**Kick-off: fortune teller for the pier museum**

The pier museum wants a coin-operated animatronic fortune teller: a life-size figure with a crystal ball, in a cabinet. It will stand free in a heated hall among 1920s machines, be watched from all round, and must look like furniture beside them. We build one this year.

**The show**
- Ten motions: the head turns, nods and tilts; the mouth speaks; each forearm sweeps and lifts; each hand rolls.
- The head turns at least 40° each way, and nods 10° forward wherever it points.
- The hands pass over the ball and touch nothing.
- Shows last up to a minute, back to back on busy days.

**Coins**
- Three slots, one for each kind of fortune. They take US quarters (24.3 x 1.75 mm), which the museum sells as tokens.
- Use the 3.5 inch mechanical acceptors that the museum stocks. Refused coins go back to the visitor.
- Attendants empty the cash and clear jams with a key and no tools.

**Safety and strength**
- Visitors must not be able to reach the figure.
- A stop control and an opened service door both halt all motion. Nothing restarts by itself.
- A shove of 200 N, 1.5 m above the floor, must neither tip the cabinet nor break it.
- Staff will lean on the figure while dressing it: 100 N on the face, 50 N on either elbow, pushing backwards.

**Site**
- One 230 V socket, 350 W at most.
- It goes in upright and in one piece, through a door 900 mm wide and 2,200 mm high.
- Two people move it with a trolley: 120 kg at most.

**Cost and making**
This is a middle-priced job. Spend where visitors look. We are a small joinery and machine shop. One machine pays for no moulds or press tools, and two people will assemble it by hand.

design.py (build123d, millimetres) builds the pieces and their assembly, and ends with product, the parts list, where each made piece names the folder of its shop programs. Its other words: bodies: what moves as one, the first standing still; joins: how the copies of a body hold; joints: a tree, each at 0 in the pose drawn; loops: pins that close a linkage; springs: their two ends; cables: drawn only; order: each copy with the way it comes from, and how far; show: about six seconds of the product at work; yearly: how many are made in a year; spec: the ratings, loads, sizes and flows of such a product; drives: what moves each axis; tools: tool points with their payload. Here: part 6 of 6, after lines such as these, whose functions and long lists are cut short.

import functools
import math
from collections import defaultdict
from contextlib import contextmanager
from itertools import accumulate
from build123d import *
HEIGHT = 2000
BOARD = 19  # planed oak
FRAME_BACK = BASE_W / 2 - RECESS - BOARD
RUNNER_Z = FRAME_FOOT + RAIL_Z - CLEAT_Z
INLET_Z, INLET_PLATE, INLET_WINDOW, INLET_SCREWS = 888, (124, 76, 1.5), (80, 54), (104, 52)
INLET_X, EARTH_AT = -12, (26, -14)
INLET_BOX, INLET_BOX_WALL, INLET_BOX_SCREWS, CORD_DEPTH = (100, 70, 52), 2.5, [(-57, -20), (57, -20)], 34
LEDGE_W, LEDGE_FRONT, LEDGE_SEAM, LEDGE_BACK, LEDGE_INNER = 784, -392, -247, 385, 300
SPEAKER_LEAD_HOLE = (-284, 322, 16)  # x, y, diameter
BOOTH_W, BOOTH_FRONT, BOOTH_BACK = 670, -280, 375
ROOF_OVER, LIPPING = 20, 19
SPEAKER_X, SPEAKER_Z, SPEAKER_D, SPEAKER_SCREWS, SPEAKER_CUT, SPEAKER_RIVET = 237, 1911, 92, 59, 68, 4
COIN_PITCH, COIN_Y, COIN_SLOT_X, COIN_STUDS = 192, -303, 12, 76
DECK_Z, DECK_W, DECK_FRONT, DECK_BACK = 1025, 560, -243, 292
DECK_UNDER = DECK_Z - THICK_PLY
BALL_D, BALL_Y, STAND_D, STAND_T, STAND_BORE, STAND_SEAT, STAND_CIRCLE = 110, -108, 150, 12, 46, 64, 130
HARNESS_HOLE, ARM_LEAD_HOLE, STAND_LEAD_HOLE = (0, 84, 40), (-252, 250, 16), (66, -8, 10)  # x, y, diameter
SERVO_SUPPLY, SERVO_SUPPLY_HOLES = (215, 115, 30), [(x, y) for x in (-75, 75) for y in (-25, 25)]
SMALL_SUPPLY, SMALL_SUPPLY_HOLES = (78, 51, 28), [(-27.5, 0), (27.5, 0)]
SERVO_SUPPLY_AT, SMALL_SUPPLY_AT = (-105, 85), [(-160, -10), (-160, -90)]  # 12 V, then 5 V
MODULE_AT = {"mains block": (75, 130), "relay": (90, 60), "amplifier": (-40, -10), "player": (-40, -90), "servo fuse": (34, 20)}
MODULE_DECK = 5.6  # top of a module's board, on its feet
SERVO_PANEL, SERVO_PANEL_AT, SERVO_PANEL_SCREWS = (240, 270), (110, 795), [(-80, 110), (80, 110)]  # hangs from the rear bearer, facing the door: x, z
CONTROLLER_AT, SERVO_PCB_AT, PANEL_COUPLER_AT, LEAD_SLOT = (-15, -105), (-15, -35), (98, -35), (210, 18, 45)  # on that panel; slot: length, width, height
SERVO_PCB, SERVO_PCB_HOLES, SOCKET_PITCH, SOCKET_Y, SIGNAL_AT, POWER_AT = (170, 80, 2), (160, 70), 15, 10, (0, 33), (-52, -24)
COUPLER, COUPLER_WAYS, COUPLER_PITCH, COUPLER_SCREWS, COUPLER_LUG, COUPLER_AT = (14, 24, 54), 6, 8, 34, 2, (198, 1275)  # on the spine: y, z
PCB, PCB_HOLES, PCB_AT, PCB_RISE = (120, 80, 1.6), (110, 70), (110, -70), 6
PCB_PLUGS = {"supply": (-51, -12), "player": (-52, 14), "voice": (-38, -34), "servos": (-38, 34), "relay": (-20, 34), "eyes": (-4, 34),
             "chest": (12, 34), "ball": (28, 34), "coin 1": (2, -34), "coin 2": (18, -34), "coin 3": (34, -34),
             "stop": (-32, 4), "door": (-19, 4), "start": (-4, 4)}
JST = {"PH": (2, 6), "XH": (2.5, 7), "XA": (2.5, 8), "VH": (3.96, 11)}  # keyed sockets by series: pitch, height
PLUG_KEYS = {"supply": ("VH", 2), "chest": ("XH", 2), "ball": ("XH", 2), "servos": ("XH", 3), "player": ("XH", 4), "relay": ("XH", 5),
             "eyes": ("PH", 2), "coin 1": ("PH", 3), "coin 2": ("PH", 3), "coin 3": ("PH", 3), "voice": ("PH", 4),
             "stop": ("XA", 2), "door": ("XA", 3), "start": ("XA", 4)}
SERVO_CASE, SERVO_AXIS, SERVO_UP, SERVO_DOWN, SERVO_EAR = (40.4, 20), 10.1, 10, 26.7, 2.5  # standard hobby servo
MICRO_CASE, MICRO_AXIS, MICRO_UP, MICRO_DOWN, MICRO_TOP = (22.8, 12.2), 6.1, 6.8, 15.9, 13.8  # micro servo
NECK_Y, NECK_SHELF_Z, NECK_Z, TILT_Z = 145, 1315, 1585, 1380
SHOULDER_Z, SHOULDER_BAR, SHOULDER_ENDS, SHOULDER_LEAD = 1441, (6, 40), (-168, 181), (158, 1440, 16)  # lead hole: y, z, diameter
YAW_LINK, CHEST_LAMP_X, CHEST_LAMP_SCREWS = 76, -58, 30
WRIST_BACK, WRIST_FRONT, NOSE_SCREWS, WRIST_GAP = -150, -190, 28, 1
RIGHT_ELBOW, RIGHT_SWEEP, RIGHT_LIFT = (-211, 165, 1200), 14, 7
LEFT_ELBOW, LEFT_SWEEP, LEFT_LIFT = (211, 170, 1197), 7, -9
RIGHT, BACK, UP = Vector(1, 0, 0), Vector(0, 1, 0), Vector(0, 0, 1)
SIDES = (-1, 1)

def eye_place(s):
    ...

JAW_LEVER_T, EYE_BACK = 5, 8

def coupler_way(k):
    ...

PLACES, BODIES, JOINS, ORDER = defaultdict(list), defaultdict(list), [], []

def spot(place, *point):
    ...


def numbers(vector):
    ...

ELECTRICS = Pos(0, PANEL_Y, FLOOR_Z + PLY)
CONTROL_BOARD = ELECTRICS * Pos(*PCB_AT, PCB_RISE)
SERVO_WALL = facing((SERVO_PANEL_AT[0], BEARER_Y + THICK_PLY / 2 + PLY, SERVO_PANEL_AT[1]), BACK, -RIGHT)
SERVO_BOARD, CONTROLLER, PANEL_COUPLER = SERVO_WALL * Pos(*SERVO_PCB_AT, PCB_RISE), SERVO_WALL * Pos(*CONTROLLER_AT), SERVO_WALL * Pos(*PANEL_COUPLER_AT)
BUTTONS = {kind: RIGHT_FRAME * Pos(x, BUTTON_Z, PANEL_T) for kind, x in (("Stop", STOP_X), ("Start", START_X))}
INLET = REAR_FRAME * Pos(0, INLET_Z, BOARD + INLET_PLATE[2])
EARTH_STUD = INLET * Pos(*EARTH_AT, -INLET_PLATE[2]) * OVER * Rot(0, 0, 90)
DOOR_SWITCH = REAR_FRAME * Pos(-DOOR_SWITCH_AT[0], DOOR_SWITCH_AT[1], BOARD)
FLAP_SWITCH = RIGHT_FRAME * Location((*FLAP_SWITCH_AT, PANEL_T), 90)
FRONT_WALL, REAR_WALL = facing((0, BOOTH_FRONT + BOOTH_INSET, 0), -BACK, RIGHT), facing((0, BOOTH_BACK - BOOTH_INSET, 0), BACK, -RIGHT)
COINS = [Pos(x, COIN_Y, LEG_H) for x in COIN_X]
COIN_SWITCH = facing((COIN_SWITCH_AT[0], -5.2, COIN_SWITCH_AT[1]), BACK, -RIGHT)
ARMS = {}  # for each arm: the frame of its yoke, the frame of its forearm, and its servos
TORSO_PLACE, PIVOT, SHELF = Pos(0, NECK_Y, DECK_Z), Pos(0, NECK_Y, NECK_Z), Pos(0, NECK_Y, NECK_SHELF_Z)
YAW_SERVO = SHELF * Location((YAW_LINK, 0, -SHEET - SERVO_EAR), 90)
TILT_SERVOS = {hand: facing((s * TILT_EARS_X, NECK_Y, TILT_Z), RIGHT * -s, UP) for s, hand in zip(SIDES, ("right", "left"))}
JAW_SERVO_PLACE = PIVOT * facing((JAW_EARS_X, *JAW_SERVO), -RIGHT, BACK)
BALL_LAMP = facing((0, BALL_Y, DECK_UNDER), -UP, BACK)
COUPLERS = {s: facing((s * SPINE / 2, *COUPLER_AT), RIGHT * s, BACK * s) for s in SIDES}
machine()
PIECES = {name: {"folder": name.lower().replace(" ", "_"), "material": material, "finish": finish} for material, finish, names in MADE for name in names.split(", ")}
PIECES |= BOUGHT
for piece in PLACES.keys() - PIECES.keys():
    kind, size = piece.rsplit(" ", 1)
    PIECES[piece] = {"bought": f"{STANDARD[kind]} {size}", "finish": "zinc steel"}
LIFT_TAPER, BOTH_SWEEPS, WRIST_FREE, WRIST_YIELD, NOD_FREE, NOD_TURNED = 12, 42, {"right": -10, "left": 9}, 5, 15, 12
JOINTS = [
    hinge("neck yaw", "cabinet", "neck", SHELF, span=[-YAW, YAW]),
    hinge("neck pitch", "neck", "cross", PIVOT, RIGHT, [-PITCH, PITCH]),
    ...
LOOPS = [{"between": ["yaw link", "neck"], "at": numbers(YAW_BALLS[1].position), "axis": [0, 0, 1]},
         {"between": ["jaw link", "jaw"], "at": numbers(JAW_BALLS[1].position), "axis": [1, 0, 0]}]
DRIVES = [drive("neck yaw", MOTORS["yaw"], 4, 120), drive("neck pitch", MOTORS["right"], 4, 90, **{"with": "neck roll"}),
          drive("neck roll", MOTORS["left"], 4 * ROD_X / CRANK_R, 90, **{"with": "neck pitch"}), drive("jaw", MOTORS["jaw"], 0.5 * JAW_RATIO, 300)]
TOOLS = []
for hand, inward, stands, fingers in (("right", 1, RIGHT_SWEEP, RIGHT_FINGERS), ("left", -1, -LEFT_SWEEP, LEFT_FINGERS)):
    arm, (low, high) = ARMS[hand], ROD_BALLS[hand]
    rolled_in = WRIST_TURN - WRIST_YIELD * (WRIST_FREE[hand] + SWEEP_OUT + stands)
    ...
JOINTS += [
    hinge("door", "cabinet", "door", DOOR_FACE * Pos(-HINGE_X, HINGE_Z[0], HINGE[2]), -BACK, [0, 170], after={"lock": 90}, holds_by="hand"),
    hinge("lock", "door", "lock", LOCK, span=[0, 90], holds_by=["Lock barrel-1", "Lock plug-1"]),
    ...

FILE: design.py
def lead(d, colour, *corners):
    """A cable in straight runs with round bends. A corner is a point of the cabinet, or a body and its point."""
    bodies, points = zip(*[(c[0], Vector(c[1])) if not isinstance(c, Vector) and isinstance(c[0], str) else ("cabinet", Vector(c)) for c in corners])
    runs = [b - a for a, b in zip(points, points[1:])]
    room = [run.length * (0.9 if k in (0, len(runs) - 1) else 0.48) for k, run in enumerate(runs)]
    through = [(bodies[0], points[0], runs[0])]
    for k in range(1, len(runs)):
        back = min(8 * d, room[k - 1], room[k])
        through += [(bodies[k], points[k] - runs[k - 1].normalized() * back, runs[k - 1]), (bodies[k], points[k] + runs[k].normalized() * back, runs[k])]
    through.append((bodies[-1], points[-1], runs[-1]))
    return {"d": d, "finish": f"{colour} plastic", "through": [[body, numbers(point), numbers(run.normalized())] for body, point, run in through]}


def jumper(d, colour, start, end, rise):
    """From one terminal on the electrical panel to another."""
    top = max(start.Z, end.Z) + rise
    return lead(d, colour, start, (start.X, start.Y, top), (end.X, end.Y, top), end)


def terminal(name, x, y, high):
    return spot(ELECTRICS * Pos(*MODULE_AT[name]), x, y, MODULE_DECK + high)


def supply_terminal(at, size, y):
    return spot(ELECTRICS * Pos(*at), size[0] / 2 - 7, y, 20)


def plug(name):
    series, _ = PLUG_KEYS[name]
    return spot(CONTROL_BOARD, *PCB_PLUGS[name], PCB[2] + JST[series][1])


def loom(start, lane, top):
    """From the electrical panel up the left wall and through the clamp, to the height top."""
    x, y, low = FRAME_BACK - BOARD - 2.2, 7 * (lane - 6), 215 + 5 * lane
    return [start, (start.X, start.Y, low), (x, y, low), (x, y, RUNNER_Z + 45), (LOOM_X, y, top)]


def from_below(end, low):
    return [(end.X, end.Y, low), end]


def through_slot(start):
    """From a socket on the servo panel, out toward the door, and forward through the panel's slot."""
    y, z = SERVO_WALL.position.Y, SERVO_PANEL_AT[1] + LEAD_SLOT[2]
    return [start, (start.X, y + 46, start.Z), (start.X, y + 46, z), (start.X, y - 55, z)]


def socket_x(channel):
    return SOCKET_PITCH * (channel - (len(CHANNELS) - 1) / 2)


def header(name):
    return through_slot(spot(SERVO_BOARD, socket_x(list(CHANNELS).index(name)), SOCKET_Y, SERVO_PCB[2] + POWER_PLUG_H))


def socket(coupler, way, end, out=0):
    """A socket of a coupler, at its upper (1) or lower (-1) end, or a point so far before it."""
    return spot(coupler, 0, end * (COUPLER[1] / 2 + out), coupler_way(way))


def lamp_feed(name, lane, way):
    """From the control board to the coupler on the servo panel."""
    low = socket(PANEL_COUPLER, way, -1, 110 + 5 * way)
    return lead(SERVO_LEAD, "black", *loom(plug(name), lane, 870), (255, 7 * (lane - 6), low.Z), (255, low.Y, low.Z), low, socket(PANEL_COUPLER, way, -1))


def lamp_header(way):
    top = socket(PANEL_COUPLER, way, 1)
    z = SERVO_PANEL_AT[1] + LEAD_SLOT[2] + 4.5 * (way - 3)
    return [top, (top.X + 2, top.Y, z), (top.X + 2, SERVO_WALL.position.Y - 55, z)]


def harness(lane, low):
    """Up through the deck, into the hips."""
    x, y = HARNESS_HOLE[0] + 8 * (lane % 3 - 1), HARNESS_HOLE[1] + 8 * (lane // 3 - 1)
    return [(x, y, low), (x, y, DECK_Z + 45)]


def coupled(start, lane, side, way, *corners):
    """An extension up to a coupler on the spine, and the part's own lead from there."""
    ends = [socket(COUPLERS[side], way, end) for end in SIDES]
    return [lead(SERVO_LEAD, "black", *start, *harness(lane, UNDER_DECK - 4 * lane), (ends[0].X, ends[0].Y - 12, DECK_Z + 150), ends[0] - UP * 35, ends[0]),
            lead(SERVO_LEAD, "black", ends[1], ends[1] + UP * 22, *corners)]


def on(body, place, *points):
    return [(body, spot(place, *point)) for point in points]


def into_head(x):
    """With a slack loop under the neck's rim."""
    return [(4 * x, 202, 1472), (12 * x, 190, 1478), (10 * x, 162, 1480), (x, 180, 1503), (x, 179, 1535), (3 * x, 184, 1562), *on("head", PIVOT, (x, 35, 10), (x, 35, 52))]


def into_forearm(hand, wrist):
    """From behind the elbow to the lift servo, or over it to the wrist servo."""
    inner = ARMS[hand]["frame"] * ARMS[hand]["flip"]
    up = 15 if hand == "right" else -15
    way = [(-8, 42, up), (-8, -50, up), (-11, -95, 0), (-11, WRIST_BACK + SERVO_EAR + MICRO_DOWN, 0)] if wrist else [(-13, 48, 0), (-13, SERVO_AXIS, 0)]
    return on(f"{hand} forearm", inner, *way)


def into_left_arm(k):
    y, z, _ = SHOULDER_LEAD
    return [(42 + 7 * k, 216, 1335), (42 + 7 * k, 216, 1406), (62, 190, 1406 + 3 * k), (84, 168, 1410 + 4 * k), (112, y + 4 * k - 4, z - 4), (168, y + 4 * k - 4, z + 2 * (k % 2))]


PLUG_H, POWER_PLUG_H, LOOM_X, UNDER_DECK, SERVO_LEAD = JST["XH"][1], JST["VH"][1], 280, 945, 3.2
SERVO_VOLTS = 7.5
# The servo board's sockets, each with the stall current of its servo and what its resettable fuse holds
CHANNELS = {"left wrist": (0.9, 0.35), "left lift": (3.9, 1.5), "left sweep": (2.6, 1.1), "neck yaw": (3.9, 1.5), "left tilt": (3.9, 1.5),
            "jaw": (2, 0.75), "right tilt": (3.9, 1.5), "right sweep": (2.6, 1.1), "right lift": (3.9, 1.5), "right wrist": (0.9, 0.35)}
RAIL_GRIP_Y = FRAME_BACK - 3.3
SERVO_TAIL = (5, 0, -SERVO_DOWN)  # where the lead leaves a servo's case
SOUND_AT, LOGIC_AT = SMALL_SUPPLY_AT
SWITCH_BACK, CORD_Z = spot(DOOR_SWITCH, 0, 0, -30), -INLET_PLATE[2] - BOARD - CORD_DEPTH
DOOR_WIRES = [[SWITCH_BACK + Vector(2.5 * s, y) for y in (-120, 0)] for s in SIDES]
FLAP_WIRES = [[spot(FLAP_SWITCH, up + 2.5 * s, y, z) for up, y, z in ((25, 60, -120), (0, 0, -75), (0, 0, -30))] for s in SIDES]
POWER_IN = [spot(SERVO_BOARD, POWER_AT[0] + s * 3.6, POWER_AT[1], SERVO_PCB[2] + 16) for s in SIDES]  # minus, plus
SIGNAL = [spot(CONTROLLER, 0, 14, MODULE_DECK + 9), spot(SERVO_BOARD, *SIGNAL_AT, SERVO_PCB[2] + PLUG_H)]
SERIAL = spot(CONTROLLER, -25, -14, MODULE_DECK + 8)
EYE_LEGS = [PIVOT * eye_place(s) * Pos(0, 0, -EYE_BACK - 5) for s in SIDES]

# Mains, 230 V: inlet with switch and T 4 A fuse -> terminal block -> three supplies; the earth goes to a stud on the inlet plate and to each supply.
# 7.5 V 40 A: servo supply -> 30 A fuse -> 40 A relay -> XT60 plug of the servo board, in 4 mm2. All ten servos stalled take 28.5 A, in motion about 5 A.
#   The board gives each a keyed 10 A socket and a resettable fuse (CHANNELS), which bears its rated torque and opens within seconds when it is blocked.
#   The servo controller sends the ten pulses by a ribbon. Each lead has three cores of 0.5 mm2; those in the chest are parted at two couplers on the spine.
# 12 V 2.1 A: sound supply -> amplifier -> two 8 ohm speakers.
# 5 V 5 A: logic supply -> control board (0.8 A) -> player, controller's logic and serial line; four transistors switch the relay's coil, eyes,
#   chest lamp and ball lamp. Inputs: three coin switches, the voice level, and the voltage on the relay's coil. Unlike leads have unlike plugs (PLUG_KEYS).
# Stop circuit: 5 V -> stop button -> door switch -> flap switch -> start button, bridged by the relay's own second contact -> coil. Once dropped, the relay stays off until
#   the start button is pressed. The control board sees it drop, ends the show and stops the pulses; after a start it wakes the servos one by one, slowly.
# Without power the forearms sink slowly through their gearing until they rest: the right one on its upright, the left hand on the deck, or either hand on the ball.
# A lead of several cores is drawn as one cable, without its plugs and ties
CABLES = [
    lead(6.5, "grey", spot(INLET, INLET_X, 0, -24), spot(INLET, INLET_X, 0, CORD_Z), spot(INLET, -75, 0, CORD_Z), (135, RAIL_GRIP_Y, INLET_Z), (240, RAIL_GRIP_Y, INLET_Z),
         (295, 322, INLET_Z), (295, 322, 145.3), (260, 260, 145.3), (128, 260, 145.3), (128, 260, 200), (87, 260, 200), terminal("mains block", 12, 0, 14)),
    lead(2.6, "green", spot(INLET, INLET_X, 12, -24), spot(INLET, INLET_X, 12, -46), spot(EARTH_STUD, 36, 0, 44), spot(EARTH_STUD, 36, 0, 5.7), spot(EARTH_STUD, 17, 0, 5.7)),
    jumper(6, "grey", terminal("mains block", 4, 0, 14), supply_terminal(SERVO_SUPPLY_AT, SERVO_SUPPLY, 35), 40),
    jumper(6, "grey", terminal("mains block", -4, 0, 14), supply_terminal(SOUND_AT, SMALL_SUPPLY, 15), 58),
    jumper(6, "grey", terminal("mains block", -12, 0, 14), supply_terminal(LOGIC_AT, SMALL_SUPPLY, 15), 68),
    jumper(4, "red", supply_terminal(SERVO_SUPPLY_AT, SERVO_SUPPLY, -15), terminal("servo fuse", -14, 0, 14), 25),
    jumper(4, "red", terminal("servo fuse", 14, 0, 14), terminal("relay", 22, 8, 14), 25),
    *[lead(4, colour, *loom(start, lane, 860), (LOOM_X - 10, 7 * (lane - 6), end.Z), (LOOM_X - 10, 305 + lane, end.Z), (end.X, 305 + lane, end.Z), end)
      for colour, start, lane, end in (("red", terminal("relay", 22, -8, 14), 9, POWER_IN[1]), ("black", supply_terminal(SERVO_SUPPLY_AT, SERVO_SUPPLY, -32), 10, POWER_IN[0]))],
    lead(4, "grey", SIGNAL[0], SIGNAL[0] + BACK * 40, (SIGNAL[1].X, SIGNAL[0].Y + 40, SIGNAL[1].Z), SIGNAL[1]),
    jumper(4, "black", supply_terminal(SOUND_AT, SMALL_SUPPLY, -15), terminal("amplifier", -14, -18, 10), 20),
    jumper(4, "black", supply_terminal(LOGIC_AT, SMALL_SUPPLY, -15), plug("supply"), 26),
    jumper(3, "grey", plug("player"), terminal("player", 8, -11, 8), 20),
    jumper(3, "grey", terminal("player", -8, -11, 8), terminal("amplifier", 0, -18, 10), 24),
    jumper(3, "grey", terminal("amplifier", 14, -18, 10), plug("voice"), 40),
    lead(3, "grey", *loom(plug("servos"), 8, 860), (LOOM_X - 15, 14, SERIAL.Z), (LOOM_X - 15, 295, SERIAL.Z), (SERIAL.X, 295, SERIAL.Z), SERIAL),
    jumper(4, "blue", plug("relay"), terminal("relay", -24, 0, 10), 20),
    *[lead(2, "blue", *loom(plug("door") + RIGHT * JST["XA"][0] * s, 11 + s / 6, 840), (-60, 60 + 2 * s, 815), *wires) for s, wires in zip(SIDES, (FLAP_WIRES[0], DOOR_WIRES[1]))],
    lead(2, "blue", *reversed(FLAP_WIRES[1]), *DOOR_WIRES[0]),  # puts the two switches in series
    *[lead(2, "blue", *loom(plug(kind.lower()) + RIGHT * JST["XA"][0] / 2 * s, lane + s / 6, 840), *[spot(place, 0, y + 5 * s, z) for y, z in ((70, -130), (0, -85), (0, -47))])
      for lane, (kind, place) in enumerate(BUTTONS.items(), 3) for s in SIDES],
    *[lead(3, "grey", *loom(plug(f"coin {k + 1}"), k, 865), (302 - 4 * k, -200, 865), (302 - 4 * k, -336 + 5 * k, 865), (end.X, -336 + 5 * k, 865), (end.X, COIN_Y, 865), end)
      for k, end in enumerate(spot(place * COIN_SWITCH, -20, 3.4, 5.2) for place in COINS)],
    *[lead(3, "black", terminal("amplifier", 10 * s, 18, 10), (-40 + 10 * s, 138, 250),
           *[(SPEAKER_LEAD_HOLE[0], SPEAKER_LEAD_HOLE[1] + 3 * s, z) for z in (250, 1050)], (-290 + 4 * s, 336, 1240),
           (-293 + 4 * s, 338, 1420), (-297, 332 + 4 * s, 1640), (-297, 330 + 4 * s, 1930 + 4 * s), (-297, -190, 1930 + 4 * s), (s * SPEAKER_X, -190, SPEAKER_Z),
           spot(FRONT_WALL, s * SPEAKER_X, SPEAKER_Z, BOARD - 40)) for s in SIDES],
    lamp_feed("ball", 5, 2), lamp_feed("chest", 6, 3), lamp_feed("eyes", 7, 4),
    lead(4, "black", *lamp_header(2), *[(*STAND_LEAD_HOLE[:2], z) for z in (900, DECK_UNDER, DECK_Z + 14)], (0, BALL_Y + STAND_CIRCLE / 2, DECK_Z + 68),
         (0, BALL_Y + STAND_CIRCLE / 2, 965), *from_below(spot(BALL_LAMP, 0, 0, 12), 965)),
    *coupled(lamp_header(3), 0, -1, 5, (-90, 178, NECK_SHELF_Z + 1.5), (-90, NECK_Y, NECK_SHELF_Z + 1.5), spot(SHELF, CHEST_LAMP_X - 9, 0, 1.5)),
    *coupled(lamp_header(4), 6, -1, 0, *into_head(-5), *on("head", PIVOT, (-24, 10, 70)), *on("head", EYE_LEGS[0], (0, 0, -18), (0, 0, 0))),
    lead(SERVO_LEAD, "black", *on("head", EYE_LEGS[0], (1, 0, 0), (1, 8, -14)), *on("head", PIVOT, (0, -62, 98)), *on("head", EYE_LEGS[1], (0, 8, -14), (0, 0, 0))),
    lead(SERVO_LEAD, "black", *header("right sweep"), (RIGHT_ELBOW[0] - 5, RIGHT_ELBOW[1], 880), spot(PLACES["Sweep servo case"][0], *SERVO_TAIL)),
    *[lead(SERVO_LEAD, "black", *header(name), (-268 - 5 * k, 130, 870), (-268 - 5 * k, 170, 968), (-268 - 5 * k, 232, 968),
           (ARM_LEAD_HOLE[0] + 5 * k - 2.5, ARM_LEAD_HOLE[1], 985), (ARM_LEAD_HOLE[0] + 5 * k - 2.5, ARM_LEAD_HOLE[1], 1075),
           (-262 + 5 * k, 275, 1140), (-240 + 5 * k, 250, 1195 + 15 * k), *into_forearm("right", k)) for k, name in enumerate(("right lift", "right wrist"))],
    *coupled(header("neck yaw"), 2, 1, 5, (YAW_LINK + 6, 184, 1305), (YAW_LINK + 6, 180, 1255), (YAW_LINK, NECK_Y + 5, 1255), spot(YAW_SERVO, *SERVO_TAIL)),
    *[cable for s, hand in zip(SIDES, TILT_SERVOS) for cable in coupled(
        header(f"{hand} tilt"), 3 + 4 * (s > 0), s, 1, (s * 34, 216, 1335), (s * 34, 216, 1412), (s * 85, 180, 1416), *on("neck", TILT_SERVOS[hand], (34, 0, -20), (SERVO_AXIS, 0, -20)))],
    *coupled(header("jaw"), 4, 1, 0, *into_head(5), *on("head", JAW_SERVO_PLACE, (27, 0, -16), (SERVO_AXIS, 0, -20))),
    *coupled(header("left sweep"), 1, 1, 2, *into_left_arm(0), (204, LEFT_ELBOW[1], 1375), spot(PLACES["Sweep servo case"][1], -5, 0, -SERVO_DOWN)),
    *[cable for k, name in enumerate(("left lift", "left wrist")) for cable in coupled(
        header(name), 8 - 3 * k, 1, 3 + k, *into_left_arm(1 + k), (174 + 3 * k, 176, 1385), (173 + 3 * k, 187, 1335), (181 + 3 * k, 196, 1300), (191 + 4 * k, 197, 1262),
        (194 + 4 * k, 198, 1238), (190 + 4 * k, 255, 1230 + 4 * k), (200 + 4 * k, 250, 1195 + 4 * k),  # a round slack loop behind the elbow
        *into_forearm("left", k))]]

product = {
    "name": "Animatronic fortune teller cabinet",
    "yearly": 1,
    "pieces": PIECES,
    "bodies": dict(BODIES),
    "joins": JOINS,
    "joints": JOINTS,
    "loops": LOOPS,
    "drives": DRIVES,
    "tools": TOOLS,
    "springs": [arm["spring"] for arm in ARMS.values()],
    "cables": CABLES,
    "order": ORDER,
    "show": [
        {"move": {"coin 2": 30}, "seconds": 0.15},
        {"move": {"coin 2": 0}, "light": True, "seconds": 0.25},
        {"move": {"neck yaw": 25, "neck roll": 8, "right lift": 14, "left lift": 24}, "seconds": 0.8},
        {"move": {"neck yaw": 0, "neck roll": 0, "neck pitch": 15, "right sweep": 14, "left sweep": 28, "right wrist": 25, "left wrist": 25}, "seconds": 1},
        {"move": {"neck roll": -8, "right sweep": -10, "left sweep": BOTH_SWEEPS, "right wrist": -25, "left lift": 18}, "seconds": 0.9},
        {"move": {"neck roll": 0, "neck pitch": -6, "right sweep": 12, "left sweep": 15, "right wrist": 0, "left wrist": -25, "jaw": 12}, "seconds": 0.9},
        {"move": {"jaw": 2, "neck yaw": -12}, "seconds": 0.3},
        {"move": {"jaw": 14, "neck yaw": -20}, "seconds": 0.3},
        {"move": {"jaw": 0, "neck yaw": 0, "neck pitch": 0, "right sweep": 0, "left sweep": 0, "left wrist": 0}, "seconds": 0.8},
        {"move": {"right lift": 0, "left lift": 0}, "seconds": 0.6}],
    "spec": {"size": [LEDGE_W, BOOTH_BACK + ROOF_OVER - LEDGE_FRONT, HEIGHT], "volts": 230, "watts": 350,
             "loads": [{"on": "Head-1", "newtons": 100, "way": [0, 1, 0], "at": numbers(spot(PIVOT, 0, -100, 20))},  # a push on the face
                       {"on": "Elbow yoke-1", "newtons": 50, "way": [0, 1, 0], "at": list(RIGHT_ELBOW)},  # and on each elbow
                       {"on": "Elbow yoke-2", "newtons": 50, "way": [0, 1, 0], "at": list(LEFT_ELBOW)}],
             "grams": 78000}}
